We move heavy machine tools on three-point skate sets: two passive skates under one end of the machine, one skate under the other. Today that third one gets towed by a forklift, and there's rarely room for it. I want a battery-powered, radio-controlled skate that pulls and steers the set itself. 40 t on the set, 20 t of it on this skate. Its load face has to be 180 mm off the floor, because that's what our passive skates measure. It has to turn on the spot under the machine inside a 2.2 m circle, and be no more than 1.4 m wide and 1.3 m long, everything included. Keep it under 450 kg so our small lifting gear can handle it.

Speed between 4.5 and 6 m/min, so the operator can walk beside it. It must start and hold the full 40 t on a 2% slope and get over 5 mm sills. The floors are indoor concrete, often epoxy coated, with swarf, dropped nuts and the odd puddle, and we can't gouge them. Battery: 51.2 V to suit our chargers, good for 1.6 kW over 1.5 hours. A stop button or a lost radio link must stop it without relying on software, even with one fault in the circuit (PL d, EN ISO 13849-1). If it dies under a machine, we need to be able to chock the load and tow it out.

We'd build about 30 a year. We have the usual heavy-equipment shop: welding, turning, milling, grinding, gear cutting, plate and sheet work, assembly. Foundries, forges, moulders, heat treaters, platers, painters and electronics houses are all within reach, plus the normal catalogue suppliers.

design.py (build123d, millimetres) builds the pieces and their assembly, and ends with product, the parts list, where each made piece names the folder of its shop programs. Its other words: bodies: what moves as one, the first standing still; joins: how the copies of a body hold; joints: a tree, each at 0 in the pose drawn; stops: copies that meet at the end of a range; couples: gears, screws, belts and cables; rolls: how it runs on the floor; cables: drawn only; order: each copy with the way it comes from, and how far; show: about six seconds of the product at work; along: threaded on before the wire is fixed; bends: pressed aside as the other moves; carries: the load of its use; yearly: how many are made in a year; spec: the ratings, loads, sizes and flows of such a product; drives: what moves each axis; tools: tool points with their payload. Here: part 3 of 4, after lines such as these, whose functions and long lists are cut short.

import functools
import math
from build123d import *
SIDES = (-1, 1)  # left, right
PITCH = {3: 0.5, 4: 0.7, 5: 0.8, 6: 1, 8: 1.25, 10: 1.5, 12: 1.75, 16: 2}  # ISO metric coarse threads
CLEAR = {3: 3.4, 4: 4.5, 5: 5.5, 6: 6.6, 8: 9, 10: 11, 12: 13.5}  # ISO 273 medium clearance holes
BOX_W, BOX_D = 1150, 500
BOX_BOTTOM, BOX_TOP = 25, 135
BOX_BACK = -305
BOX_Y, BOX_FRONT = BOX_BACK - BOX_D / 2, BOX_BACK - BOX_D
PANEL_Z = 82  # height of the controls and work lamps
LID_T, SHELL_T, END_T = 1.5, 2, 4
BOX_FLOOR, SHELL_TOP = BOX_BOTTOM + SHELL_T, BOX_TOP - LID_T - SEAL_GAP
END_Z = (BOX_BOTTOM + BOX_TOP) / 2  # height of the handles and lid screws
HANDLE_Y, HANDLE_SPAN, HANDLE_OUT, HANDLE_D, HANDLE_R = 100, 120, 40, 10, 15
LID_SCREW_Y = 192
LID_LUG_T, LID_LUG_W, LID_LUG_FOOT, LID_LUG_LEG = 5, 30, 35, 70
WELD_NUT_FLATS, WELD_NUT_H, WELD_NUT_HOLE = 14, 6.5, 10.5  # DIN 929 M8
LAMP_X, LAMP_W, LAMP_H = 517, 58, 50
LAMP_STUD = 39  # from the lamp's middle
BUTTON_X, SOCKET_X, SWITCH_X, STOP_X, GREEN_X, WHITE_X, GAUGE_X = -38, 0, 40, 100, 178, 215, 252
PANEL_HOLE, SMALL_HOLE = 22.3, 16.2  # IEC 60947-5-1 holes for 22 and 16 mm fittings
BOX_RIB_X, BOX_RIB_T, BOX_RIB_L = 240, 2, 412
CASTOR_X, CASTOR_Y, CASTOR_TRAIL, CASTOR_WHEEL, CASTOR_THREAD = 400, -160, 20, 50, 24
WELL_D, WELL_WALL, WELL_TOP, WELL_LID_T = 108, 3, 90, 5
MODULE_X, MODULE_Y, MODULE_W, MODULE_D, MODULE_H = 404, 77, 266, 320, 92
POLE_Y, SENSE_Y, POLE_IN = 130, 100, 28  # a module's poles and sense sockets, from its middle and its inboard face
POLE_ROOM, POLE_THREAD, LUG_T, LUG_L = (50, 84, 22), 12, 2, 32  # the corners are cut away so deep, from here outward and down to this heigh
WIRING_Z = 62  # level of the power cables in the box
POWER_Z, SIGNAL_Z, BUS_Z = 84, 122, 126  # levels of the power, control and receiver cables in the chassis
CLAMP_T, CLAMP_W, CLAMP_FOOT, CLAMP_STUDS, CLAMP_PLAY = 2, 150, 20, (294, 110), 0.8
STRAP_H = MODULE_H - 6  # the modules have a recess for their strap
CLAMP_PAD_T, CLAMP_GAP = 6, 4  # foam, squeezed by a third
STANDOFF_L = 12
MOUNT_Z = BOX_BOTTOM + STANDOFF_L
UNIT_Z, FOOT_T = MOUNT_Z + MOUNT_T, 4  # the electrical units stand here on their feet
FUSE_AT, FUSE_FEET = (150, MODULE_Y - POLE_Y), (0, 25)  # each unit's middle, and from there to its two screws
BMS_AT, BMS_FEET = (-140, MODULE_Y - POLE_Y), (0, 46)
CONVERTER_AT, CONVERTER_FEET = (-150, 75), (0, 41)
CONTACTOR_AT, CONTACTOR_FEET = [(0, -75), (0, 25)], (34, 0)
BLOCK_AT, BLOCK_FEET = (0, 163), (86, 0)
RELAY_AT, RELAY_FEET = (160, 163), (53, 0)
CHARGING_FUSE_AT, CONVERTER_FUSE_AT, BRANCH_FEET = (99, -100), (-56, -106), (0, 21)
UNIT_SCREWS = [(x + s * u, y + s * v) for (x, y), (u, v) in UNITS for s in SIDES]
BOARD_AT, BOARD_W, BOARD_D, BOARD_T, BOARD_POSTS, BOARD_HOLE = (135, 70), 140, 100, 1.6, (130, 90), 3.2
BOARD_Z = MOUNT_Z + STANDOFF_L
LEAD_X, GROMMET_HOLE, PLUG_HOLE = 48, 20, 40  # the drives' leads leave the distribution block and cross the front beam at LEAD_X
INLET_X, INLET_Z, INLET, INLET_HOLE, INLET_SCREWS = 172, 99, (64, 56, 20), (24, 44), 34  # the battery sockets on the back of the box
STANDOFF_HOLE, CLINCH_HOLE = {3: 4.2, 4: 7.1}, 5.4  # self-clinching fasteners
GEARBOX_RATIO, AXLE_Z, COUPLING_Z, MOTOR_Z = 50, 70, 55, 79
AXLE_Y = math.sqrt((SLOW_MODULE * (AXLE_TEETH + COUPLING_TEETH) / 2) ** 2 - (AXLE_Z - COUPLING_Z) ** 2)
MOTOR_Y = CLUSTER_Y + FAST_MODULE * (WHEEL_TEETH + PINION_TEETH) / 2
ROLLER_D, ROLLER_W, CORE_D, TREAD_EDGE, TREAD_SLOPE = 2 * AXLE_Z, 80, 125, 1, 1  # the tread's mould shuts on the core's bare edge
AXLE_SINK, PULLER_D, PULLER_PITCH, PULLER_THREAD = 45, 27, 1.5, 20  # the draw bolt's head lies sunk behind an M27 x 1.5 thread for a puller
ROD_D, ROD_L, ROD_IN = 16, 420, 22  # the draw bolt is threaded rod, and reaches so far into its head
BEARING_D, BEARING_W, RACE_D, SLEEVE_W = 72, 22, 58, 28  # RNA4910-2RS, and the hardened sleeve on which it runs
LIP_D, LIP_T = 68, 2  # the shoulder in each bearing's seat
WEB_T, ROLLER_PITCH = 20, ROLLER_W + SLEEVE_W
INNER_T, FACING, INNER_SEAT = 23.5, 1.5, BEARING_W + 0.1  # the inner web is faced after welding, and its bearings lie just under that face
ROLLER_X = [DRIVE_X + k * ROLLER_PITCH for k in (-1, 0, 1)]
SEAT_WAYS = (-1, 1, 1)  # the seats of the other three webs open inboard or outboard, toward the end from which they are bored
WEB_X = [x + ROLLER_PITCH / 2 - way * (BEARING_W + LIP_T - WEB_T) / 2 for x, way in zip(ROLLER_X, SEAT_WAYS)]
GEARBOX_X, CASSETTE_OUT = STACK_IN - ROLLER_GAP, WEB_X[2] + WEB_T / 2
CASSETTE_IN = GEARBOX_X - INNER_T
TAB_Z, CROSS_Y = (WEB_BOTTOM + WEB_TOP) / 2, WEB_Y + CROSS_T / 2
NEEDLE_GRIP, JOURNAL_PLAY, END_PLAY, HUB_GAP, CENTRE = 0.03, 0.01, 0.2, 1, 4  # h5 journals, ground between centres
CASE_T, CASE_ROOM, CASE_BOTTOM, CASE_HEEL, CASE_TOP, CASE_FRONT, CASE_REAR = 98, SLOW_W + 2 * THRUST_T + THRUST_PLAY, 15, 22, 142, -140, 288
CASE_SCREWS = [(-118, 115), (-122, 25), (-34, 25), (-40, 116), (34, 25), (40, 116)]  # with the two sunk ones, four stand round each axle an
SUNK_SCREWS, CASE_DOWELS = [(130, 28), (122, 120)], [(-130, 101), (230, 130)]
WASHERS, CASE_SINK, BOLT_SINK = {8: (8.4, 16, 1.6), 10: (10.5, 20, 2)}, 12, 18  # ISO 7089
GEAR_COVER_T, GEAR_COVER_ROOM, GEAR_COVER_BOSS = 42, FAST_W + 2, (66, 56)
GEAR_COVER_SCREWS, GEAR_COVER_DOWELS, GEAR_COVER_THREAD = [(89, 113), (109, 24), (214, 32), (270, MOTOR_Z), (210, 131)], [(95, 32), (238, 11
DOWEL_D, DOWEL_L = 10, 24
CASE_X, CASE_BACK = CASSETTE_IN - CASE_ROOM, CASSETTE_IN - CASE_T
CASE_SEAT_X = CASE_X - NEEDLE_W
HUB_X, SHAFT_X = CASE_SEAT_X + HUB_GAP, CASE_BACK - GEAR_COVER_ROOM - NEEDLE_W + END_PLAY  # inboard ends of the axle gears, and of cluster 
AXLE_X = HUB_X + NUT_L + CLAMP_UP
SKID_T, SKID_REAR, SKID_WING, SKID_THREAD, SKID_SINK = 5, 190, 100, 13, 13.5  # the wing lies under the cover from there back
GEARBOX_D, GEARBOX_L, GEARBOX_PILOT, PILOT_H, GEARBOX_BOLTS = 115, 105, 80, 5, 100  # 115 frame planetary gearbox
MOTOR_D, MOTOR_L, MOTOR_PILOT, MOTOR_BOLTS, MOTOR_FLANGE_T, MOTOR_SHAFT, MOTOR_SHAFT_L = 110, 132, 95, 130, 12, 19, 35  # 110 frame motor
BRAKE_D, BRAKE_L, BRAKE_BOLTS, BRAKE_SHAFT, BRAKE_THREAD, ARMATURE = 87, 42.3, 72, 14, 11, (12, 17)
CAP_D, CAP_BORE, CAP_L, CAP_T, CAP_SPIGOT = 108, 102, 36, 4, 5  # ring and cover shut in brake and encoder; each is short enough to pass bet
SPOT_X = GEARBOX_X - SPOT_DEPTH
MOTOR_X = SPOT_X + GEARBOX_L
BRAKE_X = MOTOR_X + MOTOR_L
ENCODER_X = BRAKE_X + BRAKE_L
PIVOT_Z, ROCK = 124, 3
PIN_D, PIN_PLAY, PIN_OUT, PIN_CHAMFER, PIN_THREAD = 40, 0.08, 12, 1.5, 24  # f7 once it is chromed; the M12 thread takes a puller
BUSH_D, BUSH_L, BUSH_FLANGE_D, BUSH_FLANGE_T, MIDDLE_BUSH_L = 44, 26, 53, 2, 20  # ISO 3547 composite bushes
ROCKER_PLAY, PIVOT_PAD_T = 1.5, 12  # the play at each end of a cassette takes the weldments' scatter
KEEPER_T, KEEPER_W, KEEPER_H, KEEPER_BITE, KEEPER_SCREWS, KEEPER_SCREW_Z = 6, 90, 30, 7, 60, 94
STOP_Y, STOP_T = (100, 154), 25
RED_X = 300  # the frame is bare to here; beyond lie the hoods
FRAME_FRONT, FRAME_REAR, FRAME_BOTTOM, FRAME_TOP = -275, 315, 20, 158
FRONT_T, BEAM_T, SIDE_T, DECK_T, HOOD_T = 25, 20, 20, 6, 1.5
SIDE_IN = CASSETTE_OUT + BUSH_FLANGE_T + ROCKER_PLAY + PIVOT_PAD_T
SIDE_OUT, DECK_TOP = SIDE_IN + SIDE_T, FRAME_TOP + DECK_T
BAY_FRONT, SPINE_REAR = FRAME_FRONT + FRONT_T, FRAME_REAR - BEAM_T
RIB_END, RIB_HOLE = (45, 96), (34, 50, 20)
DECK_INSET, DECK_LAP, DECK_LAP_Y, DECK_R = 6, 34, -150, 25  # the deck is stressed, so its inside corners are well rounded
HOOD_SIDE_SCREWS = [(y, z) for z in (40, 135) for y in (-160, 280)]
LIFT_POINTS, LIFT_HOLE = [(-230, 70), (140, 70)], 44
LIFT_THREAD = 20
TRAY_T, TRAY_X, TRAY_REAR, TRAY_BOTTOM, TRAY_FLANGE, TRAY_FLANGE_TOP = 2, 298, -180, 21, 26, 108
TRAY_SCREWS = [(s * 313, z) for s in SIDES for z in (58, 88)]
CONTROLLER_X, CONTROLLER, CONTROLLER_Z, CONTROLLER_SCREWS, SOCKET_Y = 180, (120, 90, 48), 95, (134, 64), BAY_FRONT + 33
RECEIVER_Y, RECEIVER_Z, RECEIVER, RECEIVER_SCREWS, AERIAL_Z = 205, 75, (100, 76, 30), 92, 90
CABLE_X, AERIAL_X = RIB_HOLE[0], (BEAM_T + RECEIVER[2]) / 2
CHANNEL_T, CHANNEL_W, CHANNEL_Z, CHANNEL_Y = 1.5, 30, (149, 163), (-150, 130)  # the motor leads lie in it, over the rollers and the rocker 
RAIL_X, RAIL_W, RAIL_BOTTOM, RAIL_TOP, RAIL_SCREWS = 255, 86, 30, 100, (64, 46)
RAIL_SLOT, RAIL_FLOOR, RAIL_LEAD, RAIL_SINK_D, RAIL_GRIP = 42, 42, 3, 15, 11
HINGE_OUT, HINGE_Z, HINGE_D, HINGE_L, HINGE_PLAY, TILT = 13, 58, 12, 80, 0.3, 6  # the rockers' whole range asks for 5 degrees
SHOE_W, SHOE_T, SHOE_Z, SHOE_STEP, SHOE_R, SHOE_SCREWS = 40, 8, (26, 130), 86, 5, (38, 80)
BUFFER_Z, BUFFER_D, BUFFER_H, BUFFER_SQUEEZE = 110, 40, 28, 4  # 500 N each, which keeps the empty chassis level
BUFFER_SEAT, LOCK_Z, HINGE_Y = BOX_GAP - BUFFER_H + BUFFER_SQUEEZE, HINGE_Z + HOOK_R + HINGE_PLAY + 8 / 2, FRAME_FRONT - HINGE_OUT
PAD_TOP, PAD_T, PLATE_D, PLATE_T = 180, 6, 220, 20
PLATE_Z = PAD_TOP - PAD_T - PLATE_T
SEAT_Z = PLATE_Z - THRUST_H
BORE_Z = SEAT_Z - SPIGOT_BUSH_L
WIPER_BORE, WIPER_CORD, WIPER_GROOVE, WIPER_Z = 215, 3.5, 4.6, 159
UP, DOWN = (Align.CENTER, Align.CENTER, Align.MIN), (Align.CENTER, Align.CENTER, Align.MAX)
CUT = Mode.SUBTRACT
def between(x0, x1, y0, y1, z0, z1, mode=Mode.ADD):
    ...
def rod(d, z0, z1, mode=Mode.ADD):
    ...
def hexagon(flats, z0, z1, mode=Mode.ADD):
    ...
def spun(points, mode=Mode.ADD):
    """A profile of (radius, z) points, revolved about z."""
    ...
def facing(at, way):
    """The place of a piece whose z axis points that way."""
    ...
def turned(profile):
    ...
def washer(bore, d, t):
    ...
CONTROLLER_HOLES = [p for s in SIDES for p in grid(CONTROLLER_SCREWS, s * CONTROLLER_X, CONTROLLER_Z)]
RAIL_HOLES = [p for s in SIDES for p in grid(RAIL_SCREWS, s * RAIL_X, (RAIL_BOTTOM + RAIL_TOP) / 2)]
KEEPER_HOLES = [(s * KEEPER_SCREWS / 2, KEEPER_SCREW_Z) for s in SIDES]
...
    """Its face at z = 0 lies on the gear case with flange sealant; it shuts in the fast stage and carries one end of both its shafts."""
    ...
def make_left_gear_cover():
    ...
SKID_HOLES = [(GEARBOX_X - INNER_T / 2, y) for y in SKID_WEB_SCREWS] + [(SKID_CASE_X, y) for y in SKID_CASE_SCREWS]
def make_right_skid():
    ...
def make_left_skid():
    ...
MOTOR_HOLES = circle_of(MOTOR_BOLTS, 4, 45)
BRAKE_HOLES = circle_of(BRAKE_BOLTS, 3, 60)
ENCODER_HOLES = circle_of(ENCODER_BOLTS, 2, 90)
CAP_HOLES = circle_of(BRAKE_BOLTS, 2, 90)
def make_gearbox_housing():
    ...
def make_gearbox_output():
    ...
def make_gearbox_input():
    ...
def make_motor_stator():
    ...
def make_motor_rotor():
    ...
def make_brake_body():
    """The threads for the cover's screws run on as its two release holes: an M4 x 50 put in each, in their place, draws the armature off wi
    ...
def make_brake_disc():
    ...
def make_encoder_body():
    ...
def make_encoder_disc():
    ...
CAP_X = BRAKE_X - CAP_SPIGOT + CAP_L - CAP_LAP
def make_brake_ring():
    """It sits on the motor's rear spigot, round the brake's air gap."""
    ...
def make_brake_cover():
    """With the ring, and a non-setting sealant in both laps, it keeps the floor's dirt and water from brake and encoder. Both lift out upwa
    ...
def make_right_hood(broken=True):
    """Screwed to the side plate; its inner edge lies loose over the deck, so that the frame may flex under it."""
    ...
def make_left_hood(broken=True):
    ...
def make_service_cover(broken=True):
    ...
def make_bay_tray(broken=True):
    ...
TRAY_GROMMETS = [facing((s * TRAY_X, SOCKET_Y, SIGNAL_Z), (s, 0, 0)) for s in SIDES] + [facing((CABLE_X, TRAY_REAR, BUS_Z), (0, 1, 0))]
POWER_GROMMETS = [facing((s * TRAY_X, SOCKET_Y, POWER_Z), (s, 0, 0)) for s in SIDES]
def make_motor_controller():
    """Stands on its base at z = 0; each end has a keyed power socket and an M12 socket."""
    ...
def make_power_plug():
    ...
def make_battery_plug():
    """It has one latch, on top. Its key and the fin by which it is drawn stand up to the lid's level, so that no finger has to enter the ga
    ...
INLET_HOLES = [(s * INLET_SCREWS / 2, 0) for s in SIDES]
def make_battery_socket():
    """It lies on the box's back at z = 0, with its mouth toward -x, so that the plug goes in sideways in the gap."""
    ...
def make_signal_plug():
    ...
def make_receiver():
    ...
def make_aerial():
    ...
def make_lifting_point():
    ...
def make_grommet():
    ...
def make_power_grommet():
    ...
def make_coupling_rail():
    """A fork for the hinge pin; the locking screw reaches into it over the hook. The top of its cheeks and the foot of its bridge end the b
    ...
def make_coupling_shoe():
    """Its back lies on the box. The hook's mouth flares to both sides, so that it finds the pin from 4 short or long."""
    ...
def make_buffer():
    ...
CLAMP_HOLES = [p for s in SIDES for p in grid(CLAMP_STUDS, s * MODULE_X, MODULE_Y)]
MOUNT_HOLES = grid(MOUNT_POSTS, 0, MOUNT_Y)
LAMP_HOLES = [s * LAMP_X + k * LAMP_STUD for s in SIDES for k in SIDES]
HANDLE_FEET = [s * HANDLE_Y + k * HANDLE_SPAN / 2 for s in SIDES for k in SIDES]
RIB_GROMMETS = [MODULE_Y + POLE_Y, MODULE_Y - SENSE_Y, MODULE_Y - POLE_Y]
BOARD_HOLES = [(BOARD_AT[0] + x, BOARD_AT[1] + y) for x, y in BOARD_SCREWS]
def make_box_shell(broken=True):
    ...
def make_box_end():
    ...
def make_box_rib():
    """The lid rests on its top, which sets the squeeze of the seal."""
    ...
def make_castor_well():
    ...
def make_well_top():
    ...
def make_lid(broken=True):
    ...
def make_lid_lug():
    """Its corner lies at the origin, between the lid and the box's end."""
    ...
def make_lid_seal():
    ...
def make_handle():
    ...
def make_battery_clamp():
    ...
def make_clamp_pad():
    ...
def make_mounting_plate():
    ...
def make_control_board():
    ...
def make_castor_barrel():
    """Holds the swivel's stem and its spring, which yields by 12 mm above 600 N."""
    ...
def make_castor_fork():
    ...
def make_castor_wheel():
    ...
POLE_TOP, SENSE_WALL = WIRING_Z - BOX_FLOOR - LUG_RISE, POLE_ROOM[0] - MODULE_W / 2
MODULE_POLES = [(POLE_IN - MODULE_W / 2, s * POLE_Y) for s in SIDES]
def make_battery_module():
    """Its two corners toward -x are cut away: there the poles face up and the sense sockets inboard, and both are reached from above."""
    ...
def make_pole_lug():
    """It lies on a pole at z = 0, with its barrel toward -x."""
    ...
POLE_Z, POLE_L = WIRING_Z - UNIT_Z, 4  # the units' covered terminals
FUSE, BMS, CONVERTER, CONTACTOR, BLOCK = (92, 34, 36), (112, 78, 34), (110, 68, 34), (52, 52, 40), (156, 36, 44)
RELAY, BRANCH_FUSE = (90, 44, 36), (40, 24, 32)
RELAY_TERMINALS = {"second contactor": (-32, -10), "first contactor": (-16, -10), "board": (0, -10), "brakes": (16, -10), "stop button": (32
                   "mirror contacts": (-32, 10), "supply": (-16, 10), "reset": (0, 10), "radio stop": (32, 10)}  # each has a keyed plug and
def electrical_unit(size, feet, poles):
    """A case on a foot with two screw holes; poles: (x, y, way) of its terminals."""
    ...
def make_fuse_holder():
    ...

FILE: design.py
def make_battery_manager():
    with BuildPart() as manager:
        add(electrical_unit(BMS, BMS_FEET, [(s * BMS[0] / 2, 0, (s, 0, 0)) for s in SIDES]))
        with Locations((0, 20, BMS[2])):
            with GridLocations(30, 0, 3, 1):
                Box(22, 8, 6, align=UP)  # sense and bus sockets
    return manager.part


def make_converter():
    with BuildPart() as converter:
        add(electrical_unit(CONVERTER, CONVERTER_FEET, [(CONVERTER[0] / 2, k * 20, (1, 0, 0)) for k in (-1, 0, 1)]))
        with Locations((-8, 0, CONVERTER[2])):
            with GridLocations(0, 9, 1, 7):
                Box(CONVERTER[0] - 12, 4, 16, mode=CUT)  # fins
    return converter.part


def make_contactor():
    with BuildPart() as contactor:
        add(electrical_unit(CONTACTOR, CONTACTOR_FEET, [(0, s * CONTACTOR[1] / 2, (0, s, 0)) for s in SIDES]))
        spun([(0, CONTACTOR[2]), (22, CONTACTOR[2]), (22, CONTACTOR[2] + 22, 3), (0, CONTACTOR[2] + 22)])  # coil
    return contactor.part


def make_distribution_block():
    return electrical_unit(BLOCK, BLOCK_FEET, [(s * LEAD_X, k * BLOCK[1] / 2, (0, k, 0)) for s in SIDES for k in SIDES] + [(-LEAD_X - 20, -BLOCK[1] / 2, (0, -1, 0))])


def make_branch_fuse():
    with BuildPart() as holder:
        add(electrical_unit(BRANCH_FUSE, BRANCH_FEET, [(BRANCH_FUSE[0] / 2, 0, (1, 0, 0))]))
        rod(12, BRANCH_FUSE[2], BRANCH_FUSE[2] + POLE_L)  # the fused terminal
    return holder.part


def make_safety_relay():
    with BuildPart() as relay:
        add(electrical_unit(RELAY, RELAY_FEET, []))
        with Locations(*[(x, y, RELAY[2]) for x, y in RELAY_TERMINALS.values()]):
            Box(12, 14, 6, align=UP)
    return relay.part


# ---------------------------------------------------------------- panel fittings: the panel's face is z = 0, and z points out of it

def make_work_lamp():
    back = -SHELL_T
    with BuildPart() as lamp:
        between(-LAMP_W / 2 - 3, LAMP_W / 2 + 3, -LAMP_H / 2 - 3, LAMP_H / 2 + 3, back, back - 28)
        with BuildSketch(Plane.XY.offset(back)):
            RectangleRounded(2 * LAMP_STUD + 12, LAMP_H + 6, 3)
        extrude(amount=-3)
        with BuildSketch(Plane.XY.offset(back)):
            Rectangle(LAMP_W, LAMP_H)
        extrude(amount=-18, taper=20, mode=CUT)  # reflector
        with Locations((0, 0, back - 18)):
            with GridLocations(22, 18, 2, 2):
                Cone(8, 5, 6, align=UP)  # four LEDs under their optics
        with GridLocations(2 * LAMP_STUD, 0, 2, 1):
            rod(CLEAR[4], back, back - 3, CUT)
    return lamp.part


def make_work_lamp_lens():
    with BuildPart() as lens:
        with BuildSketch(Plane.XY.offset(-SHELL_T)):
            Rectangle(LAMP_W, LAMP_H)
        extrude(amount=-2, taper=20)
    return lens.part


def panel_nut(d, flats, t):
    with BuildPart() as nut:
        hexagon(flats, -SHELL_T - t, -SHELL_T)
        rod(d, -SHELL_T - t, 0, CUT)
    return nut.part


def make_panel_nut():
    return panel_nut(22, 26, 5)


def make_small_panel_nut():
    return panel_nut(16, 19, 3)


def make_reset_button():
    with BuildPart() as button:
        spun([(0, -33), (4, -33), (4, -26), (7, -26), (7, -15), (8, -15), (8, 0), (9, 0), (9, 1.2), (8.2, 2), (6.1, 2), (6.1, 1), (6, 1), (6, 2.3), (0, 2.3)])
    return button.part


def make_charging_socket():
    with BuildPart() as socket:
        spun([(0, -32), (8, -32), (8, -22), (11, -22), (11, 0), (13, 0), (13, 3), (11, 3), (11, 4), (12, 4), (12, 11, 2), (0, 11)])
        between(-4, 4, 8, 17, 4, 8)  # the cap's strap
    return socket.part


def make_main_switch_body():
    with BuildPart() as body:
        rod(44, -SHELL_T, -48)
        rod(22, -SHELL_T, 8)
        with GridLocations(24, 0, 2, 1):
            rod(16, -48, -58)  # covered M8 studs
        rod(12, -8, 8, CUT)
        rod(16.1, -8, -4, CUT)
    return body.part


def make_main_switch_spindle():
    with BuildPart() as spindle:
        rod(16, -7.95, -4.05)
        rod(11.9, -4.05, 8.3)
        between(-3, 3, -3, 3, 8.3, 14)
        rod(3, 5, 14, CUT)
    return spindle.part


def make_main_switch_bezel():
    with BuildPart() as bezel:
        spun([(11, 0), (22, 0), (22, 5), (19, 8), (11, 8)])
    return bezel.part


def make_main_switch_knob():
    with BuildPart() as knob:
        rod(24, 8.3, 12)
        with BuildSketch(Plane.XY.offset(12)):
            SlotOverall(30, 11, rotation=45)
        extrude(amount=9, taper=4)
        between(-3, 3, -3, 3, 8.3, 14, CUT)
        rod(CLEAR[3], 14, 16, CUT)
        rod(6, 16, 21, CUT)
    return knob.part


def make_stop_button_body():
    with BuildPart() as body:
        spun([(0, -12), (11, -12), (11, 1), (14.75, 1), (14.75, 12, 1.2), (9.15, 12), (9.15, 5), (0, 5)])
    return body.part


def make_stop_button_head():
    with BuildPart() as head:
        spun([(0, 10), (9, 10), (9, 17), (20, 17, 1.5), (20, 32, 9), (0, 32)])
    return head.part


def make_stop_button_contacts():
    with BuildPart() as contacts:
        between(-14.75, 14.75, -14.75, 14.75, -12, -18)
        fillet(contacts.edges().filter_by(Axis.Z), 2)
        with GridLocations(10, 0, 2, 1):
            between(-4.85, 4.85, -19, 19, -18, -46)
    return contacts.part


def make_stop_legend():
    return washer(PANEL_HOLE, 60, 1)


def make_green_lamp():
    with BuildPart() as lamp:
        spun([(0, -42), (11, -42), (11, 0), (14.5, 0), (14.5, 3), (13.5, 3), (13.5, 12, 3.6), (0, 12)])
    return lamp.part


def make_white_lamp():
    with BuildPart() as lamp:
        spun([(0, -36), (8, -36), (8, 0), (10, 0), (10, 2), (9, 2), (9, 9, 3), (0, 9)])
    return lamp.part


def make_charge_gauge():
    with BuildPart() as gauge:
        with BuildSketch():
            RectangleRounded(36, 44, 3)
        extrude(amount=5)
        chamfer(gauge.edges().group_by(Axis.Z)[-1], 0.8)
        rod(22, 0, -20)
        rod(18, -20, -30)
        with Locations((0, 0, 5)):
            with GridLocations(15, 7.5, 2, 5):
                Box(10, 4.5, 1.6, mode=CUT)  # windows of its two bars
    return gauge.part


def make_castor_nut():
    with BuildPart() as nut:
        hexagon(36, 0, 10)
        rod(CASTOR_THREAD, 0, 10, CUT)
    return nut.part


# ---------------------------------------------------------------- standard fasteners

CAP_HEAD = {3: (5.5, 2.5), 4: (7, 3), 5: (8.5, 4), 6: (10, 5), 8: (13, 6), 10: (16, 8)}  # ISO 4762: head, key
BUTTON_HEAD = {5: (9.5, 2.75, 3), 6: (10.5, 3.3, 4), 8: (14, 4.4, 5)}  # ISO 7380: head, height, key


def shank(d, length):
    tip = min(0.12 * d, 0.6)
    return [(0, -length), (d / 2 - tip, -length), (d / 2, tip - length), (d / 2, 0)]


@functools.cache
def cap_screw(d, length):
    head, flats = CAP_HEAD[d]
    with BuildPart() as screw:
        spun([*shank(d, length), (head / 2, 0), (head / 2, 0.9 * d), (head / 2 - 0.09 * d, d), (0, d)])
        hexagon(flats, 0.45 * d, d, CUT)
    return screw.part


@functools.cache
def button_screw(d, length):
    head, height, flats = BUTTON_HEAD[d]
    with BuildPart() as screw:
        with BuildSketch(Plane.XZ):
            with BuildLine():
                Polyline((0.35 * d, height), (0, height), *shank(d, length), (head / 2, 0), (head / 2, 0.15 * height))
                RadiusArc((head / 2, 0.15 * height), (0.35 * d, height), -0.6 * head)
            make_face()
        revolve(axis=Axis.Z)
        hexagon(flats, 0.4 * height, height, CUT)
    return screw.part


def threaded_rod(d, length):
    return turned([*shank(d, length), (0, 0)])


def countersunk_screw(d, length):
    """ISO 10642"""
    with BuildPart() as screw:
        spun([*shank(d, length)[:-1], (d / 2, -0.62 * d), (1.12 * d, 0), (0, 0)])
        hexagon(2 * d / 3, -0.4 * d, 0, CUT)
    return screw.part


def set_screw(d, length):
    with BuildPart() as screw:
        spun([*shank(d, length), (0, 0)])
        hexagon(d / 2, -d, 0, CUT)
    return screw.part


@functools.cache
def dowel(d, length):
    return turned([(0, 0), (0.4 * d, 0), (d / 2, 0.1 * d), (d / 2, length - 0.1 * d), (0.4 * d, length), (0, length)])


def hex_nut(d, flats, height):
    with BuildPart() as nut:
        hexagon(flats, 0, height)
        spun([(d / 2, 0), (flats / 2, 0), (0.58 * flats, 0.1 * d), (0.58 * flats, height - 0.1 * d), (flats / 2, height), (d / 2, height)], Mode.INTERSECT)
    return nut.part


def locking_nut(d, flats, hexagon_h, height):
    with BuildPart() as nut:
        add(hex_nut(d, flats, hexagon_h))
        spun([(d / 2, hexagon_h), (0.47 * flats, hexagon_h), (0.4 * flats, height), (d / 2, height)])  # collar round the nylon ring
    return nut.part


def make_weld_nut():
    with BuildPart() as nut:
        add(hex_nut(8, WELD_NUT_FLATS, WELD_NUT_H))
        spun([(4, 0), (WELD_NUT_HOLE / 2 - 0.1, 0), (WELD_NUT_HOLE / 2 - 0.1, -0.9), (4, -0.9)])  # pilot
    return nut.part


def clinch_stud(d, length):
    return turned([(0, 0), (d / 2, 0), (d / 2, length - 0.12 * d), (0.38 * d, length), (0, length)])


def make_clinch_nut():
    return turned([(2, -0.9), (CLINCH_HOLE / 2, -0.9), (CLINCH_HOLE / 2, 0), (3.95, 0), (3.95, 2), (2, 2)])

# ---------------------------------------------------------------- places

def on_axis(s, x, y, z, turn=0):
    """On a cross axis of side s: z points outboard, x up, or turned from there toward the rear."""
    return Plane(origin=(s * x, y, z), x_dir=(0, math.sin(math.radians(turn)), math.cos(math.radians(turn))), z_dir=(s, 0, 0)).location


def on_axle(s, k, x):
    """On the front (k = -1) or rear axle."""
    return on_axis(s, x, k * AXLE_Y, AXLE_Z, AXLE_TURN[k])


def on_motor(s, x, turn=0):
    return on_axis(s, x, MOTOR_Y, MOTOR_Z, turn)


def lengthwise(x, y=0, z=0):
    """For what is drawn flat and stands along y."""
    return Plane(origin=(x, y, z), x_dir=(0, 1, 0), z_dir=(1, 0, 0)).location


def crosswise(y, s=1, x=0):
    """For what is drawn flat and stands along x."""
    return Plane(origin=(x, y, 0), x_dir=(s, 0, 0), z_dir=(0, -s, 0)).location


def in_box(x, y, z, turn=0):
    return Location((x, BOX_Y + y, z), (0, 0, turn))


def on_panel(x, out=0):
    return Plane(origin=(x, BOX_FRONT - out, PANEL_Z), x_dir=(1, 0, 0), z_dir=(0, -1, 0)).location


def on_socket(s, end, z):
    """A socket of the controller on side s, at its inboard (end = -1) or outboard end."""
    return Plane(origin=(s * (CONTROLLER_X + end * CONTROLLER[0] / 2), SOCKET_Y, z), x_dir=(0, 0, 1), z_dir=(s * end, 0, 0)).location


def on_inlet(s):
    return Plane(origin=(s * INLET_X, BOX_BACK, INLET_Z), x_dir=(s, 0, 0), z_dir=(0, 1, 0)).location


FLIP = Rot(180, 0, 0)
AXLES = [(s, k) for s in SIDES for k in SIDES]
HALF_TURN = {-1: 180, 1: 0}
BEARING_X = [CASSETTE_IN + INNER_SEAT - BEARING_W / 2] + [x + way * (LIP_T + (BEARING_W - WEB_T) / 2) for x, way in zip(WEB_X, SEAT_WAYS)]
WEBS = {s: [lengthwise(s * x) * Rot(0, HALF_TURN[s * way], 0) for x, way in zip(WEB_X, SEAT_WAYS)] for s in SIDES}
ROLLERS = [[on_axle(s, k, x - ROLLER_W / 2) for x in ROLLER_X] for s, k in AXLES]  # inner, middle and outer
CASE_SEATS = [[on_axis(s, CASE_BACK + depth, *at) * FLIP for s in SIDES for at in holes] for _, depth, holes in [(8, 0, CASE_SCREWS), *CASE_SINKS]]
KEY_TURNS = [Rot(0, 0, turn) for turn in HALF_TURN.values()]
COVER_SEAT_X, BOLT_X = SHAFT_X - END_PLAY, AXLE_X + AXLE_END - AXLE_SINK
JOURNAL_BEARINGS = [(CASSETTE_IN, COUPLING_AT), (CASSETTE_IN, CLUSTER_AT), (CASE_SEAT_X, COUPLING_AT), (CASE_BACK, MOTOR_AT), (COVER_SEAT_X, CLUSTER_AT), (COVER_SEAT_X, MOTOR_AT)]
MODULES = [in_box(s * MODULE_X, MODULE_Y, BOX_FLOOR, HALF_TURN[s]) for s in SIDES]
BOX_IN = BOX_W / 2 - END_T

if __name__ == "__main__":
    side_plate, cross_rib, pivot_lug, pivot_pad, rocker_stop = make_side_plate(), make_cross_rib(), make_pivot_lug(), make_pivot_pad(), make_rocker_stop()
    middle_web, outer_web, cross_plate = make_middle_web(), make_outer_web(), make_cross_plate()
    rocker_bush, middle_bush, rocker_pin, keeper_plate, axle = make_rocker_bush(), make_middle_bush(), make_rocker_pin(), make_keeper_plate(), make_axle()
    core, roller_tread, middle_tread, inner_tread, long_key = make_roller_core(), make_roller_tread(), make_middle_tread(), make_inner_tread(), make_long_key()
    outer_ring, sleeve, brake_ring, skid_screw = make_bearing_outer_ring(), make_bearing_sleeve(), make_brake_ring(), countersunk_screw(6, 16)
    draw_rod, bolt_head = threaded_rod(ROD_D, ROD_L), make_draw_bolt_head()
    axle_gear, coupling_gear, cluster_gear, pinion, axle_nut = make_axle_gear(), make_coupling_gear(), make_cluster_gear(), make_pinion(), make_axle_nut()
    hub_bearing, journal_bearing, axle_thrust_bearing, brake_cover = make_hub_bearing(), make_journal_bearing(), make_axle_thrust_bearing(), make_brake_cover()
    gearbox, gearbox_output, gearbox_input, stator, rotor = make_gearbox_housing(), make_gearbox_output(), make_gearbox_input(), make_motor_stator(), make_motor_rotor()
    brake, brake_disc, encoder, encoder_disc = make_brake_body(), make_brake_disc(), make_encoder_body(), make_encoder_disc()
    cable_channel, controller, power_plug, signal_plug = make_cable_channel(), make_motor_controller(), make_power_plug(), make_signal_plug()
    lifting_point, small_grommet, power_grommet, rail, shoe, buffer = make_lifting_point(), make_grommet(), make_power_grommet(), make_coupling_rail(), make_coupling_shoe(), make_buffer()
    box_end, box_rib, well, well_top, lid_lug, handle = make_box_end(), make_box_rib(), make_castor_well(), make_well_top(), make_lid_lug(), make_handle()
    barrel, castor_nut, fork, castor_wheel = make_castor_barrel(), make_castor_nut(), make_castor_fork(), make_castor_wheel()
    module, clamp, clamp_pad, contactor, work_lamp, lens = make_battery_module(), make_battery_clamp(), make_clamp_pad(), make_contactor(), make_work_lamp(), make_work_lamp_lens()
    large_nut, small_nut, battery_socket, battery_plug, pole_lug, branch_fuse = make_panel_nut(), make_small_panel_nut(), make_battery_socket(), make_battery_plug(), make_pole_lug(), make_branch_fuse()
    nut_m4, nut_m5, nut_m8, clinch_nut = locking_nut(4, 7, 3.2, 5), locking_nut(5, 8, 4.7, 6.2), locking_nut(8, 13, 6.8, 8.8), make_clinch_nut()
    washer_m8, washer_m10, weld_nut, jacking_screw = washer(*WASHERS[8]), washer(*WASHERS[10]), make_weld_nut(), set_screw(8, PLATE_T)
    stud_m4, stud_m5, post_m3, post_m4 = clinch_stud(4, 12), clinch_stud(5, 12), washer(3, STANDOFF_HOLE[3], STANDOFF_L), washer(4, STANDOFF_HOLE[4], STANDOFF_L)
    assembly = Compound(children=[
        lengthwise(0) * make_spine(),  # Spine-1
        crosswise(FRAME_FRONT + FRONT_T / 2) * make_front_beam(),  # Front beam-1
        crosswise(FRAME_REAR - BEAM_T / 2) * make_rear_beam(),  # Rear beam-1
        *[lengthwise(s * (SIDE_IN + SIDE_T / 2)) * side_plate for s in SIDES],  # Side plate
        *[crosswise(0, s) * cross_rib for s in SIDES],  # Cross rib
        *[Rot(0, 0, HALF_TURN[s]) * pivot_lug for s in SIDES],  # Pivot lug
        *[lengthwise(s * (SIDE_IN - PIVOT_PAD_T / 2)) * pivot_pad for s in SIDES],  # Pivot pad
        *[lengthwise(s * (SIDE_IN - STOP_T / 2)) * Rot(0, HALF_TURN[k], 0) * rocker_stop for s, k in AXLES],  # Rocker stop
        Location() * make_turntable_boss(),  # Turntable boss-1
        Pos(0, 0, FRAME_TOP) * make_deck(),  # Deck-1
        Pos(0, 0, BORE_Z) * make_spigot_bush(),  # Spigot bush-1
        Pos(0, 0, SEAT_Z) * make_thrust_bearing(),  # Thrust bearing-1
        Pos(0, 0, PLATE_Z - 1) * make_thrust_bearing_washer(),  # Thrust bearing washer-1
        Location() * make_load_plate(),  # Load plate-1
        Pos(0, 0, PAD_TOP - PAD_T) * make_load_pad(),  # Load pad-1
        Pos(0, 0, WIPER_Z) * make_wiper(),  # Wiper ring-1
        Pos(0, 0, BORE_Z) * make_retaining_screw(),  # Retaining screw-1
        Pos(0, 0, PAD_TOP - PAD_T) * make_centre_plug(),  # Centre plug-1
        *[Pos(x, y, PLATE_Z + PLATE_T) * jacking_screw for x, y in JACK_HOLES],  # Jacking screw
        lengthwise(INNER_T / 2 - GEARBOX_X) * make_left_inner_web(),  # Left inner web-1
        lengthwise(GEARBOX_X - INNER_T / 2) * make_inner_web(),  # Inner web-1
        *[place * middle_web for s in SIDES for place in WEBS[s][:2]],  # Middle web
        *[WEBS[s][2] * outer_web for s in SIDES],  # Outer web
        *[crosswise(k * CROSS_Y, s) * cross_plate for s, k in AXLES],  # Cross plate
        *[facing((s * x, 0, PIVOT_Z), (s * k, 0, 0)) * rocker_bush for s in SIDES for k, x in zip(SIDES, (CASSETTE_IN, CASSETTE_OUT))],  # Rocker bush
        *[on_axis(s, x + MIDDLE_BUSH_L / 2, 0, PIVOT_Z) * middle_bush for s in SIDES for x in WEB_X[:2]],  # Middle bush
        *[on_axis(s, SIDE_OUT + PIN_OUT - PIN_L, 0, PIVOT_Z) * rocker_pin for s in SIDES],  # Rocker pin
        *[lengthwise(s * (SIDE_OUT + KEEPER_T / 2)) * keeper_plate for s in SIDES],  # Keeper plate
        *[on_axis(s, SIDE_OUT + KEEPER_T, y, z) * button_screw(8, 20) for s in SIDES for y, z in KEEPER_HOLES],  # Keeper screw
        *[on_axle(s, k, x) * outer_ring for s, k in AXLES for x in BEARING_X],  # Needle bearing outer ring
        *[place * Pos(0, 0, ROLLER_W) * sleeve for row in ROLLERS for place in row],  # Bearing sleeve
        *[on_axle(s, k, AXLE_X) * axle for s, k in AXLES],  # Axle
        *[place * core for row in ROLLERS for place in row],  # Roller core
        *[row[0] * inner_tread for row in ROLLERS],  # Inner tread
        *[row[1] * middle_tread for row in ROLLERS],  # Middle tread
        *[row[2] * roller_tread for row in ROLLERS],  # Roller tread
        *[on_axle(s, k, AXLE_X + LONG_KEY_AT) * turn * long_key for s, k in AXLES for turn in KEY_TURNS],  # Long key
        *[on_axle(s, k, HUB_X) * axle_gear for s, k in AXLES],  # Axle gear
        *[on_axle(s, k, HUB_X) * axle_nut for s, k in AXLES],  # Axle nut
        *[on_axle(s, k, BOLT_X + ROD_IN) * draw_rod for s, k in AXLES],  # Draw rod
        *[on_axle(s, k, BOLT_X) * bolt_head for s, k in AXLES],  # Draw bolt head
        *[place * axle_thrust_bearing for s, k in AXLES for place in (on_axle(s, k, CASSETTE_IN) * FLIP, on_axle(s, k, CASE_X))],  # Axle thrust bearing
        *[on_axle(s, k, CASE_SEAT_X) * hub_bearing for s, k in AXLES],  # Hub bearing
        *[on_axis(s, x, *at) * journal_bearing for s in SIDES for x, at in JOURNAL_BEARINGS],  # Journal bearing
        *[on_axis(s, COUPLING_X, *COUPLING_AT, COUPLING_TURN) * coupling_gear for s in SIDES],  # Coupling gear
        *[on_axis(s, SHAFT_X, *CLUSTER_AT, CLUSTER_TURN) * cluster_gear for s in SIDES],  # Cluster gear
        *[on_motor(s, SHAFT_X, PINION_TURN) * pinion for s in SIDES],  # Pinion
        lengthwise(-CASSETTE_IN) * make_left_gear_case(),  # Left gear case-1
        lengthwise(CASSETTE_IN) * make_right_gear_case(),  # Right gear case-1
        lengthwise(-CASE_BACK) * make_left_gear_cover(),  # Left gear cover-1
        lengthwise(CASE_BACK) * make_right_gear_cover(),  # Right gear cover-1
        *[on_axis(s, x - DOWEL_L / 2, *at) * dowel(DOWEL_D, DOWEL_L) for s in SIDES for x, holes in ((CASSETTE_IN, CASE_DOWELS), (CASE_BACK, GEAR_COVER_DOWELS)) for at in holes],  # Case dowel
        *[place * washer_m8 for seats in CASE_SEATS[:2] for place in seats],  # Case washer
        *[place * Pos(0, 0, WASHERS[8][2]) * cap_screw(8, 120) for place in CASE_SEATS[0]],  # Case screw
        *[place * Pos(0, 0, WASHERS[8][2]) * cap_screw(8, 110) for place in CASE_SEATS[1]],  # Sunk case screw
        *[on_axis(s, CASE_BACK - GEAR_COVER_T, *at) * FLIP * cap_screw(8, 55) for s in SIDES for at in GEAR_COVER_SCREWS],  # Gear cover screw
        Pos(0, 0, CASE_BOTTOM - SKID_T) * make_left_skid(),  # Left skid-1
        Pos(0, 0, CASE_BOTTOM - SKID_T) * make_right_skid(),  # Right skid-1
        *[Pos(s * x, y, CASE_BOTTOM - SKID_T) * FLIP * skid_screw for s in SIDES for x, y in SKID_HOLES],  # Skid screw
        *[on_motor(s, SPOT_X) * gearbox for s in SIDES],  # Gearbox housing
        *[on_motor(s, SPOT_X, PINION_TURN) * gearbox_output for s in SIDES],  # Gearbox output
        *[on_motor(s, SPOT_X) * gearbox_input for s in SIDES],  # Gearbox input
        *[place * washer_m10 for place in CASE_SEATS[2]],  # Gearbox washer
        *[place * Pos(0, 0, WASHERS[10][2]) * cap_screw(10, 120) for place in CASE_SEATS[2]],  # Gearbox bolt
        *[on_motor(s, MOTOR_X) * stator for s in SIDES],  # Motor stator
        *[on_motor(s, MOTOR_X) * rotor for s in SIDES],  # Motor rotor
        *[on_motor(s, MOTOR_X + MOTOR_FLANGE_T) * Pos(*p) * cap_screw(8, 25) for s in SIDES for p in MOTOR_HOLES],  # Motor screw
        *[on_motor(s, BRAKE_X) * brake for s in SIDES],  # Brake body
        *[on_motor(s, BRAKE_X) * brake_disc for s in SIDES],  # Brake disc
        *[on_motor(s, ENCODER_X) * Pos(*p) * cap_screw(4, 50) for s in SIDES for p in BRAKE_HOLES],  # Brake screw
        *[on_motor(s, ENCODER_X) * encoder for s in SIDES],  # Encoder body
        *[on_motor(s, ENCODER_X) * encoder_disc for s in SIDES],  # Encoder disc
        *[on_motor(s, ENCODER_X + 2) * Pos(*p) * cap_screw(3, 8) for s in SIDES for p in ENCODER_HOLES],  # Encoder screw
        *[on_motor(s, BRAKE_X - CAP_SPIGOT) * brake_ring for s in SIDES],  # Brake ring
        *[on_motor(s, CAP_X) * brake_cover for s in SIDES],  # Brake cover
        *[on_motor(s, CAP_X + CAP_L) * Pos(*p) * cap_screw(5, 30) for s in SIDES for p in CAP_HOLES],  # Brake cover screw
        *[Location((s * (RED_X + DECK_LAP), sum(CHANNEL_Y) / 2, CHANNEL_Z[0]), (0, 0, HALF_TURN[s])) * cable_channel for s in SIDES],  # Cable channel
        *[Location((s * CONTROLLER_X, BAY_FRONT, CONTROLLER_Z), (-90, 0, 0)) * controller for s in SIDES],  # Motor controller
        *[facing((x, BAY_FRONT + FOOT_T, z), (0, 1, 0)) * cap_screw(5, 12) for x, z in CONTROLLER_HOLES],  # Controller screw
        *[on_socket(s, end, POWER_Z) * power_plug for end in SIDES for s in SIDES],  # Power plug
        *[on_socket(s, end, SIGNAL_Z) * signal_plug for end in SIDES for s in SIDES],  # Signal plug
        facing((AERIAL_X, RECEIVER_Y - RECEIVER[0] / 2, RIB_HOLE[1]), (0, -1, 0)) * signal_plug,  # Signal plug-5
        Location() * make_bay_tray(),  # Bay tray-1
        *[facing((x, BAY_FRONT + TRAY_T, z), (0, 1, 0)) * button_screw(6, 10) for x, z in TRAY_SCREWS],  # Tray screw
        *[place * small_grommet for place in TRAY_GROMMETS],  # Tray grommet
        *[place * power_grommet for place in POWER_GROMMETS],  # Power grommet
        lengthwise(BEAM_T / 2, RECEIVER_Y, RECEIVER_Z) * make_receiver(),  # Radio receiver-1
        *[facing((BEAM_T / 2 + FOOT_T, y, z), (1, 0, 0)) * cap_screw(5, 12) for y, z in RECEIVER_HOLES],  # Receiver screw
        facing((AERIAL_X, FRAME_REAR, AERIAL_Z), (0, 1, 0)) * make_aerial(),  # Aerial-1
        Location() * make_left_hood(),  # Left hood-1
        Location() * make_right_hood(),  # Right hood-1
        Pos(0, 0, DECK_TOP) * make_service_cover(),  # Service cover-1
        *[Pos(x, y, DECK_TOP + HOOD_T) * button_screw(6, 8) for x, y in COVER_HOLES],  # Cover screw
        *[on_axis(s, SIDE_OUT + HOOD_T, y, z) * button_screw(6, 12) for s in SIDES for y, z in HOOD_SIDE_SCREWS],  # Hood screw
        *[on_axis(s, SIDE_OUT, y, z, math.copysign(90, -y)) * lifting_point for s in SIDES for y, z in LIFT_POINTS],  # Lifting point
        *[crosswise(FRAME_FRONT, x=s * RAIL_X) * rail for s in SIDES],  # Coupling rail
        *[facing((x, FRAME_FRONT - RAIL_GRIP, z), (0, -1, 0)) * cap_screw(8, 25) for x, z in RAIL_HOLES],  # Rail screw
        *[on_axis(s, RAIL_X - HINGE_L / 2, HINGE_Y, HINGE_Z) * dowel(HINGE_D, HINGE_L) for s in SIDES],  # Hinge pin
        *[on_axis(s, RAIL_X + RAIL_W / 2, HINGE_Y, LOCK_Z) * cap_screw(8, 40) for s in SIDES],  # Locking screw
        *[crosswise(FRAME_FRONT, x=s * RAIL_X) * shoe for s in SIDES],  # Coupling shoe
        *[facing((s * RAIL_X, BOX_BACK - SHELL_T, z), (0, -1, 0)) * cap_screw(8, 10) for s in SIDES for z in SHOE_SCREWS],  # Shoe screw
        *[facing((s * RAIL_X, BOX_BACK + BUFFER_SEAT, BUFFER_Z), (0, 1, 0)) * buffer for s in SIDES],  # Buffer
        *[facing((s * RAIL_X, BOX_BACK - SHELL_T, BUFFER_Z), (0, -1, 0)) * nut_m8 for s in SIDES],  # Buffer nut
        in_box(0, 0, 0) * make_box_shell(),  # Box shell-1
        *[lengthwise(s * (BOX_IN + END_T / 2), BOX_Y) * box_end for s in SIDES],  # Box end
        *[lengthwise(s * BOX_RIB_X, BOX_Y) * box_rib for s in SIDES],  # Box rib
        *[in_box(s * CASTOR_X, CASTOR_Y, BOX_FLOOR) * well for s in SIDES],  # Castor well
        *[in_box(s * CASTOR_X, CASTOR_Y, WELL_TOP) * well_top for s in SIDES],  # Well top
        *[in_box(s * CASTOR_X, CASTOR_Y, 0) * barrel for s in SIDES],  # Castor barrel
        *[in_box(s * CASTOR_X, CASTOR_Y, WELL_TOP + WELL_LID_T) * castor_nut for s in SIDES],  # Castor nut
        *[in_box(s * CASTOR_X, CASTOR_Y, 0) * fork for s in SIDES],  # Castor fork
        *[on_axis(s, CASTOR_X, BOX_Y + CASTOR_Y + CASTOR_TRAIL, CASTOR_WHEEL / 2) * castor_wheel for s in SIDES],  # Castor wheel
        *[on_axis(s, BOX_W / 2, BOX_Y + k * HANDLE_Y, END_Z, 90) * handle for s, k in AXLES],  # Handle
        *[facing((s * BOX_IN, BOX_Y + y, END_Z), (-s, 0, 0)) * cap_screw(6, 12) for s in SIDES for y in HANDLE_FEET],  # Handle screw
        in_box(0, 0, BOX_TOP - LID_T) * make_lid(),  # Lid-1
        *[in_box(s * BOX_IN, k * LID_SCREW_Y, BOX_TOP - LID_T, HALF_TURN[s]) * lid_lug for s, k in AXLES],  # Lid lug
        *[facing((s * (BOX_IN - LID_LUG_T), BOX_Y + k * LID_SCREW_Y, END_Z), (-s, 0, 0)) * weld_nut for s, k in AXLES],  # Lug nut
        in_box(0, 0, BOX_TOP - LID_T) * make_lid_seal(),  # Lid seal-1
        *[on_axis(s, BOX_W / 2, BOX_Y + k * LID_SCREW_Y, END_Z) * button_screw(8, 20) for s, k in AXLES],  # Lid screw
        *[place * module for place in MODULES],  # Battery module
        *[place * Pos(x, y, POLE_TOP) * pole_lug for place in MODULES for x, y in MODULE_POLES],  # Pole lug
        *[place * Pos(x, y, POLE_TOP + LUG_T) * cap_screw(8, 12) for place in MODULES for x, y in MODULE_POLES],  # Pole screw
        *[facing((s * (MODULE_X + SENSE_WALL), BOX_Y + MODULE_Y - SENSE_Y, WIRING_Z), (-s, 0, 0)) * signal_plug for s in SIDES],  # Sense plug
        *[in_box(s * MODULE_X, MODULE_Y, BOX_FLOOR) * clamp for s in SIDES],  # Battery clamp
        *[in_box(s * MODULE_X, MODULE_Y, BOX_FLOOR + STRAP_H + CLAMP_GAP) * clamp_pad for s in SIDES],  # Clamp pad
        *[in_box(x, y, BOX_BOTTOM) * stud_m5 for x, y in CLAMP_HOLES],  # Clamp stud
        *[in_box(x, y, BOX_FLOOR + CLAMP_T) * nut_m5 for x, y in CLAMP_HOLES],  # Clamp nut
        *[facing((s * (BOX_RIB_X + BOX_RIB_T / 2), BOX_Y + y, WIRING_Z), (s, 0, 0)) * small_grommet for s in SIDES for y in RIB_GROMMETS],  # Rib grommet
        *[in_box(x, y, BOX_BOTTOM) * post_m4 for x, y in MOUNT_HOLES],  # Plate standoff
        in_box(0, 0, MOUNT_Z) * make_mounting_plate(),  # Mounting plate-1
        *[in_box(x, y, UNIT_Z) * cap_screw(4, 10) for x, y in MOUNT_HOLES],  # Plate screw
        *[in_box(x, y, MOUNT_Z) * FLIP * clinch_nut for x, y in UNIT_SCREWS],  # Clinch nut
        in_box(*FUSE_AT, UNIT_Z) * make_fuse_holder(),  # Main fuse-1
        in_box(*BMS_AT, UNIT_Z) * make_battery_manager(),  # Battery manager-1
        in_box(*CONVERTER_AT, UNIT_Z) * make_converter(),  # Converter-1
        *[in_box(*at, UNIT_Z) * contactor for at in CONTACTOR_AT],  # Contactor
        in_box(*BLOCK_AT, UNIT_Z) * make_distribution_block(),  # Distribution block-1
        in_box(*RELAY_AT, UNIT_Z) * make_safety_relay(),  # Safety relay-1
        in_box(*CHARGING_FUSE_AT, UNIT_Z, 90) * branch_fuse,  # Charging fuse-1
        in_box(*CONVERTER_FUSE_AT, UNIT_Z) * branch_fuse,  # Converter fuse-1
        *[in_box(x, y, UNIT_Z + FOOT_T) * cap_screw(4, 10) for x, y in UNIT_SCREWS],  # Unit screw
        *[in_box(x, y, MOUNT_Z) * post_m3 for x, y in BOARD_HOLES],  # Board standoff
        in_box(*BOARD_AT, BOARD_Z) * make_control_board(),  # Control board-1
        *[in_box(x, y, BOARD_Z + BOARD_T) * cap_screw(3, 8) for x, y in BOARD_HOLES],  # Board screw

        *[on_inlet(s) * battery_socket for s in SIDES],  # Battery socket
        *[on_inlet(s) * Pos(x, y, -SHELL_T) * FLIP * cap_screw(4, 10) for s in SIDES for x, y in INLET_HOLES],  # Socket screw
        *[Plane(origin=(s * (INLET_X - INLET[0] / 2), BOX_BACK + INLET[2] / 2, INLET_Z), x_dir=(0, 0, 1), z_dir=(-s, 0, 0)).location * battery_plug for s in SIDES],  # Battery plug
        *[on_panel(s * LAMP_X) * work_lamp for s in SIDES],  # Work lamp
        *[on_panel(s * LAMP_X) * lens for s in SIDES],  # Work lamp lens
        *[on_panel(x) * FLIP * stud_m4 for x in LAMP_HOLES],  # Lamp stud
        *[on_panel(x, -SHELL_T - 3) * FLIP * nut_m4 for x in LAMP_HOLES],  # Lamp nut
        on_panel(BUTTON_X) * make_reset_button(),  # Reset button-1
        on_panel(SOCKET_X) * make_charging_socket(),  # Charging socket-1
        on_panel(SWITCH_X) * make_main_switch_body(),  # Main switch body-1
        on_panel(SWITCH_X) * make_main_switch_bezel(),  # Main switch bezel-1
        on_panel(SWITCH_X) * make_main_switch_spindle(),  # Main switch spindle-1
        on_panel(SWITCH_X) * make_main_switch_knob(),  # Main switch knob-1
        on_panel(SWITCH_X, 16) * cap_screw(3, 8),  # Knob screw-1
        on_panel(STOP_X) * make_stop_legend(),  # Stop legend-1
        on_panel(STOP_X) * make_stop_button_body(),  # Stop button body-1
        on_panel(STOP_X) * make_stop_button_head(),  # Stop button head-1
        on_panel(STOP_X) * make_stop_button_contacts(),  # Stop button contacts-1
        on_panel(GREEN_X) * make_green_lamp(),  # Green lamp-1
        on_panel(WHITE_X) * make_white_lamp(),  # White lamp-1
        on_panel(GAUGE_X) * make_charge_gauge(),  # Charge gauge-1
        *[on_panel(x) * large_nut for x in (SOCKET_X, STOP_X, GREEN_X, GAUGE_X)],  # Panel nut
        *[on_panel(x) * small_nut for x in (BUTTON_X, WHITE_X)],  # Small panel nut
    ])


# ---------------------------------------------------------------- pieces

S355, S690, S235, DC01, C45, CRMO, BRONZE = "structural steel S355", "structural steel S690QL", "mild steel S235", "steel DC01", "steel C45", "alloy steel 42CrMo4", "phosphor bronze"
RED, BLACK, GREY, ZINC = "#a01c24 paint", "black paint", "#c4c4c0 paint", "zinc steel"

MADE = {
    (S355, RED): ["Spine", "Side plate", "Cross rib", "Pivot lug", "Pivot pad", "Rocker stop", "Turntable boss", "Deck"],
    (S690, RED): ["Front beam", "Rear beam"],
    (S355, BLACK): ["Inner web", "Left inner web", "Middle web", "Outer web", "Cross plate"],
    (S355, ZINC): ["Coupling rail", "Coupling shoe"],
    (S235, ZINC): ["Keeper plate"],
    (S235, GREY): ["Box end", "Castor well", "Well top", "Lid lug"],
    (DC01, GREY): ["Box shell", "Box rib", "Lid"],
    (DC01, BLACK): ["Left hood", "Right hood", "Bay tray"],
    (DC01, RED): ["Service cover", "Cable channel"],
    ("galvanised steel DX51D", ZINC): ["Battery clamp"],
    ("wear steel 450 HB", BLACK): ["Left skid", "Right skid"],
    (C45, "blackened steel"): ["Load plate"],
    (CRMO, "steel"): ["Axle", "Axle nut", "Draw bolt head"],
    (CRMO, "chrome"): ["Rocker pin"],
    ("case-hardening steel 16MnCr5", "steel"): ["Pinion", "Cluster gear", "Coupling gear", "Axle gear", "Bearing sleeve"],
    (BRONZE, "bronze"): ["Spigot bush"],
    ("aluminium 6061-T6", "aluminium"): ["Roller core", "Left gear case", "Right gear case", "Left gear cover", "Right gear cover", "Brake ring", "Brake cover"],
    ("aluminium 5052-H32", "aluminium"): ["Mounting plate"],
    ("stainless steel 304", "stainless steel"): ["Handle"],
    ("TPU", "#b8742c rubber"): ["Roller tread", "Middle tread", "Inner tread"],  # polyurethane, 95 Shore A, bonded to its core; a roller's 16.6 kN flatten it by 0.9
    ("rubber CR", "black rubber"): ["Load pad"],
    ("foam", "black foam"): ["Clamp pad"],
    ("FR4", "green"): ["Control board"],
}
STANDARD = {  # every screw of the cassettes, the keepers and the turntable is set with medium threadlocker; case screws are 10.9, drawn to 25 kN, and the draw rods 10.9, drawn to 60 kN
    "ISO4762 M3x8": ["Encoder screw", "Board screw", "Knob screw"], "ISO4762 M4x10": ["Plate screw", "Unit screw", "Socket screw"], "ISO4762 M4x50": ["Brake screw"],
    "ISO4762 M5x12": ["Controller screw", "Receiver screw"], "ISO4762 M5x30": ["Brake cover screw"], "ISO4762 M6x12": ["Handle screw"], "ISO4762 M8x10": ["Shoe screw"], "ISO4762 M8x12": ["Pole screw"],
    "ISO4762 M8x25": ["Motor screw", "Rail screw"], "ISO4762 M8x40": ["Locking screw"], "ISO4762 M8x55": ["Gear cover screw"], "ISO4762 M8x110": ["Sunk case screw"], "ISO4762 M8x120": ["Case screw"],
    "ISO4762 M10x120": ["Gearbox bolt"], "ROD M16x420": ["Draw rod"], "ISO4026 M8x20": ["Jacking screw"], "ISO2338 10x24": ["Case dowel"], "ISO2338 12x80": ["Hinge pin"],
    "ISO7380 M6x8": ["Cover screw"], "ISO7380 M6x10": ["Tray screw"], "ISO7380 M6x12": ["Hood screw"], "ISO7380 M8x20": ["Keeper screw"],
    "ISO10642 M6x16": ["Skid screw"], "ISO7089 M8": ["Case washer"], "ISO7089 M10": ["Gearbox washer"],
    "ISO10511 M4": ["Lamp nut"], "ISO7040 M5": ["Clamp nut"], "ISO7040 M8": ["Buffer nut"], "CLINCH M4": ["Clinch nut"], "STUD M4x12": ["Lamp stud"], "STUD M5x12": ["Clamp stud"],
    "STANDOFF M3x12": ["Board standoff"], "STANDOFF M4x12": ["Plate standoff"], "ORING 215x3.5": ["Wiper ring"],
}


def thread(male, d, z0, z1, at=(0, 0), pitch=None):
    return {"male": male, "d": d, "pitch": pitch or PITCH[d], "from": [*at, z0], "to": [*at, z1]}


def panel_thread(d, depth, pitch=1.5):
    return [thread(True, d, 0, -depth, pitch=pitch)]


def nut_thread(d, t, pitch=1.5):
    return [thread(False, d, -SHELL_T, -SHELL_T - t, pitch=pitch)]


def unit(name, material, finish, grams, threads=None):
    return {"bought": name, "material": material, "finish": finish, "grams": grams, **({"threads": threads} if threads else {})}


THRUST_BEARING = "needle thrust bearing AXK 130170 with two AS washers, 840 kN static"
COMPOSITE = "mild steel strip with sintered bronze and PTFE lining"
GEARBOX = "planetary gearbox 115 frame, two stages, 50:1, 260 N m rated, 416 N m peak, splined shaft"
MOTOR = "brushless DC motor 110 frame, 48 V 1500 W, 3000 rpm, 4.8 N m, 9.6 N m peak, with Hall sensors and thermistor"
BRAKE = "spring-applied brake 4 N m, 24 V, bore 14, 87 x 42.3, flange, with two release holes"
ENCODER = "incremental kit encoder, 1024 lines, 5 V, push-on hub, bore 8"
CASTOR = "spring-loaded swivel castor 50 x 20, stem M24 x 1.5, 60 kg"
MAIN_SWITCH = "battery main switch 60 V 150 A, two positions with detents"
STOP_BUTTON = "mushroom emergency stop button for a 22 mm hole, latching, 2 NC, 24 V 6 A"
WORK_LAMP = "LED work lamp 24 V 10 W, flush mounting, with its gasket"

BOUGHT = {
    "Needle bearing outer ring": unit("sealed needle roller bearing without inner ring RNA4910-2RS, 58 x 72 x 22", "bearing steel 100Cr6", "steel", 160),
    "Thrust bearing": unit(THRUST_BEARING, "bearing steel 100Cr6", "steel", 195),
    "Thrust bearing washer": unit(THRUST_BEARING, "bearing steel 100Cr6", "steel", 74),
    "Retaining screw": unit("shoulder screw 16 x 40, M12, ISO 7379, 12.9", "steel", "blackened steel", 115, [thread(True, 12, -4, -18)]),
    "Centre plug": unit("push-in sealing plug with a pull stud, hole 26, NBR", "rubber NBR", "black rubber", 5),
    "Hub bearing": unit("drawn cup needle bearing HK6020, 60 x 68 x 20", "bearing steel 100Cr6", "steel", 81),
    "Journal bearing": unit("needle roller bearing NK40/20, 40 x 50 x 20", "bearing steel 100Cr6", "steel", 83),
    "Axle thrust bearing": unit("needle thrust bearing AXK 6085 with an LS and an AS washer", "bearing steel 100Cr6", "steel", 159),
    "Rocker bush": unit("flanged composite bush 40 x 44 x 26, flange 53", COMPOSITE, "tin-plated steel", 62),
    "Middle bush": unit("wrapped composite bush 40 x 44 x 20", COMPOSITE, "tin-plated steel", 40),
    "Long key": unit("parallel key DIN6885 A 12 x 8 x 360, steel C45", C45, "steel", 269),
    "Gearbox housing": unit(GEARBOX, "steel", "blackened steel", 5200, [thread(False, 10, 0, 18, p) for p in GEARBOX_HOLES] + [thread(False, 8, GEARBOX_L, GEARBOX_L - 16, p) for p in MOTOR_HOLES]),
    "Gearbox output": unit(GEARBOX, "steel", "steel", 1700),
    "Gearbox input": unit(GEARBOX, "steel", "steel", 480),
    "Motor stator": unit(MOTOR, "aluminium, electrical steel and copper", "black anodised aluminium", 4300, [thread(False, 4, MOTOR_L, MOTOR_L - 11, p) for p in BRAKE_HOLES]),
    "Motor rotor": unit(MOTOR, "steel", "steel", 1700),
    "Brake body": unit(BRAKE, S235, ZINC, 1083, [thread(False, 3, BRAKE_L, BRAKE_L - 8, p) for p in ENCODER_HOLES] +
                       [thread(False, d, *ends, p) for d, ends in ((5, (BRAKE_L, BRAKE_L - BRAKE_THREAD)), (4, ARMATURE[::-1])) for p in CAP_HOLES]),
    "Brake disc": unit(BRAKE, "steel hub, aluminium disc with linings", "black linings", 80),
    "Encoder body": unit(ENCODER, "PC", "black plastic", 22),
    "Encoder disc": unit(ENCODER, "aluminium", "aluminium", 6),
    "Motor controller": unit("four-quadrant brushless motor controller 48 V, 40 A, 80 A peak, CAN, with precharge and brake output, IP65", "aluminium", "black anodised aluminium", 850),
    "Power plug": unit("keyed latching power plug, 4 poles, 75 A", "PA6", "grey plastic", 45),
    **{name: unit("M12 plug, A-coded, 12 poles", "PA6", "black plastic", 20, panel_thread(12, 8, 1)) for name in ("Signal plug", "Sense plug")},
    "Battery plug": unit("keyed battery plug with a top latch and grip, 2 poles 80 A and 20 signal contacts, IP65", "PA6", "#a01c24 plastic", 90),
    "Battery socket": unit("keyed battery socket with side entry and gasket, 2 poles 80 A and 20 signal contacts, finger-safe, IP65", "PA6", "grey plastic", 120, [thread(False, 4, 0, 10, p) for p in INLET_HOLES]),
    "Buffer": unit("rubber stop buffer 40 x 28, 55 Shore A, stud M8", "rubber NR", "black rubber", 62, [thread(True, 8, 0, -18)]),
    "Radio receiver": unit("radio remote control receiver 24 V, CANopen, with two safety stop relays, PL d, IP65", "PC", "grey plastic", 380),
    "Aerial": unit("flat aerial 434 MHz, M12 stud", "ASA", "black plastic", 45, [thread(True, 12, 0, -16)]),
    "Lifting point": unit("swivel lifting point M16, 1.5 t", "steel", ZINC, 300, [thread(True, 16, 0, -LIFT_THREAD)]),
    **{name: unit("slit push-in grommet with a tapered lip, hole 20, bore 15, 2 mm sheet", "rubber", "black rubber", 2) for name in ("Tray grommet", "Rib grommet")},
    "Power grommet": unit("slit push-in grommet with a tapered lip, hole 40, bore 15, 2 mm sheet", "rubber", "black rubber", 9),
    "Castor barrel": unit(CASTOR, "steel", ZINC, 130, [thread(True, CASTOR_THREAD, WELL_TOP, WELL_TOP + 36, pitch=1.5)]),
    "Castor fork": unit(CASTOR, "steel", ZINC, 210),
    "Castor wheel": unit(CASTOR, "PA6", "grey plastic", 45),
    "Castor nut": unit("lock nut M24 x 1.5, 36 across flats", "steel", ZINC, 52, [thread(False, CASTOR_THREAD, 0, 10, pitch=1.5)]),
    "Lid seal": unit("self-adhesive semi-closed EPDM foam sealing tape 6 x 3, extra soft, 4 kPa", "foam", "black foam", 9),
    "Lid screw": {"bought": "ISO7380 M8x20", "finish": "blackened steel"},
    "Lug nut": unit("hexagon weld nut M8, DIN 929", S235, GREY, 6, [thread(False, 8, 0, WELD_NUT_H)]),
    "Battery module": unit("LiFePO4 battery module 25.6 V 60 Ah, with protection and thermistor", "ABS", "dark blue plastic", 12500,
                           [thread(False, 8, POLE_TOP, POLE_TOP - POLE_THREAD, p) for p in MODULE_POLES]),
    "Pole lug": unit("tubular cable lug 16 mm2, hole M8", "copper", "tin-plated copper", 12),
    "Battery manager": unit("battery management unit, 16 LiFePO4 cells, 100 A, with protection, thermistor inputs and CAN", "aluminium", "black anodised aluminium", 420),
    "Main fuse": unit("fuse 100 A 80 V DC in a covered holder", "PA6", "black plastic", 130),
    "Charging fuse": unit("fuse 25 A 80 V DC in a covered holder", "PA6", "black plastic", 45),
    "Converter fuse": unit("fuse 10 A 80 V DC in a covered holder", "PA6", "black plastic", 45),
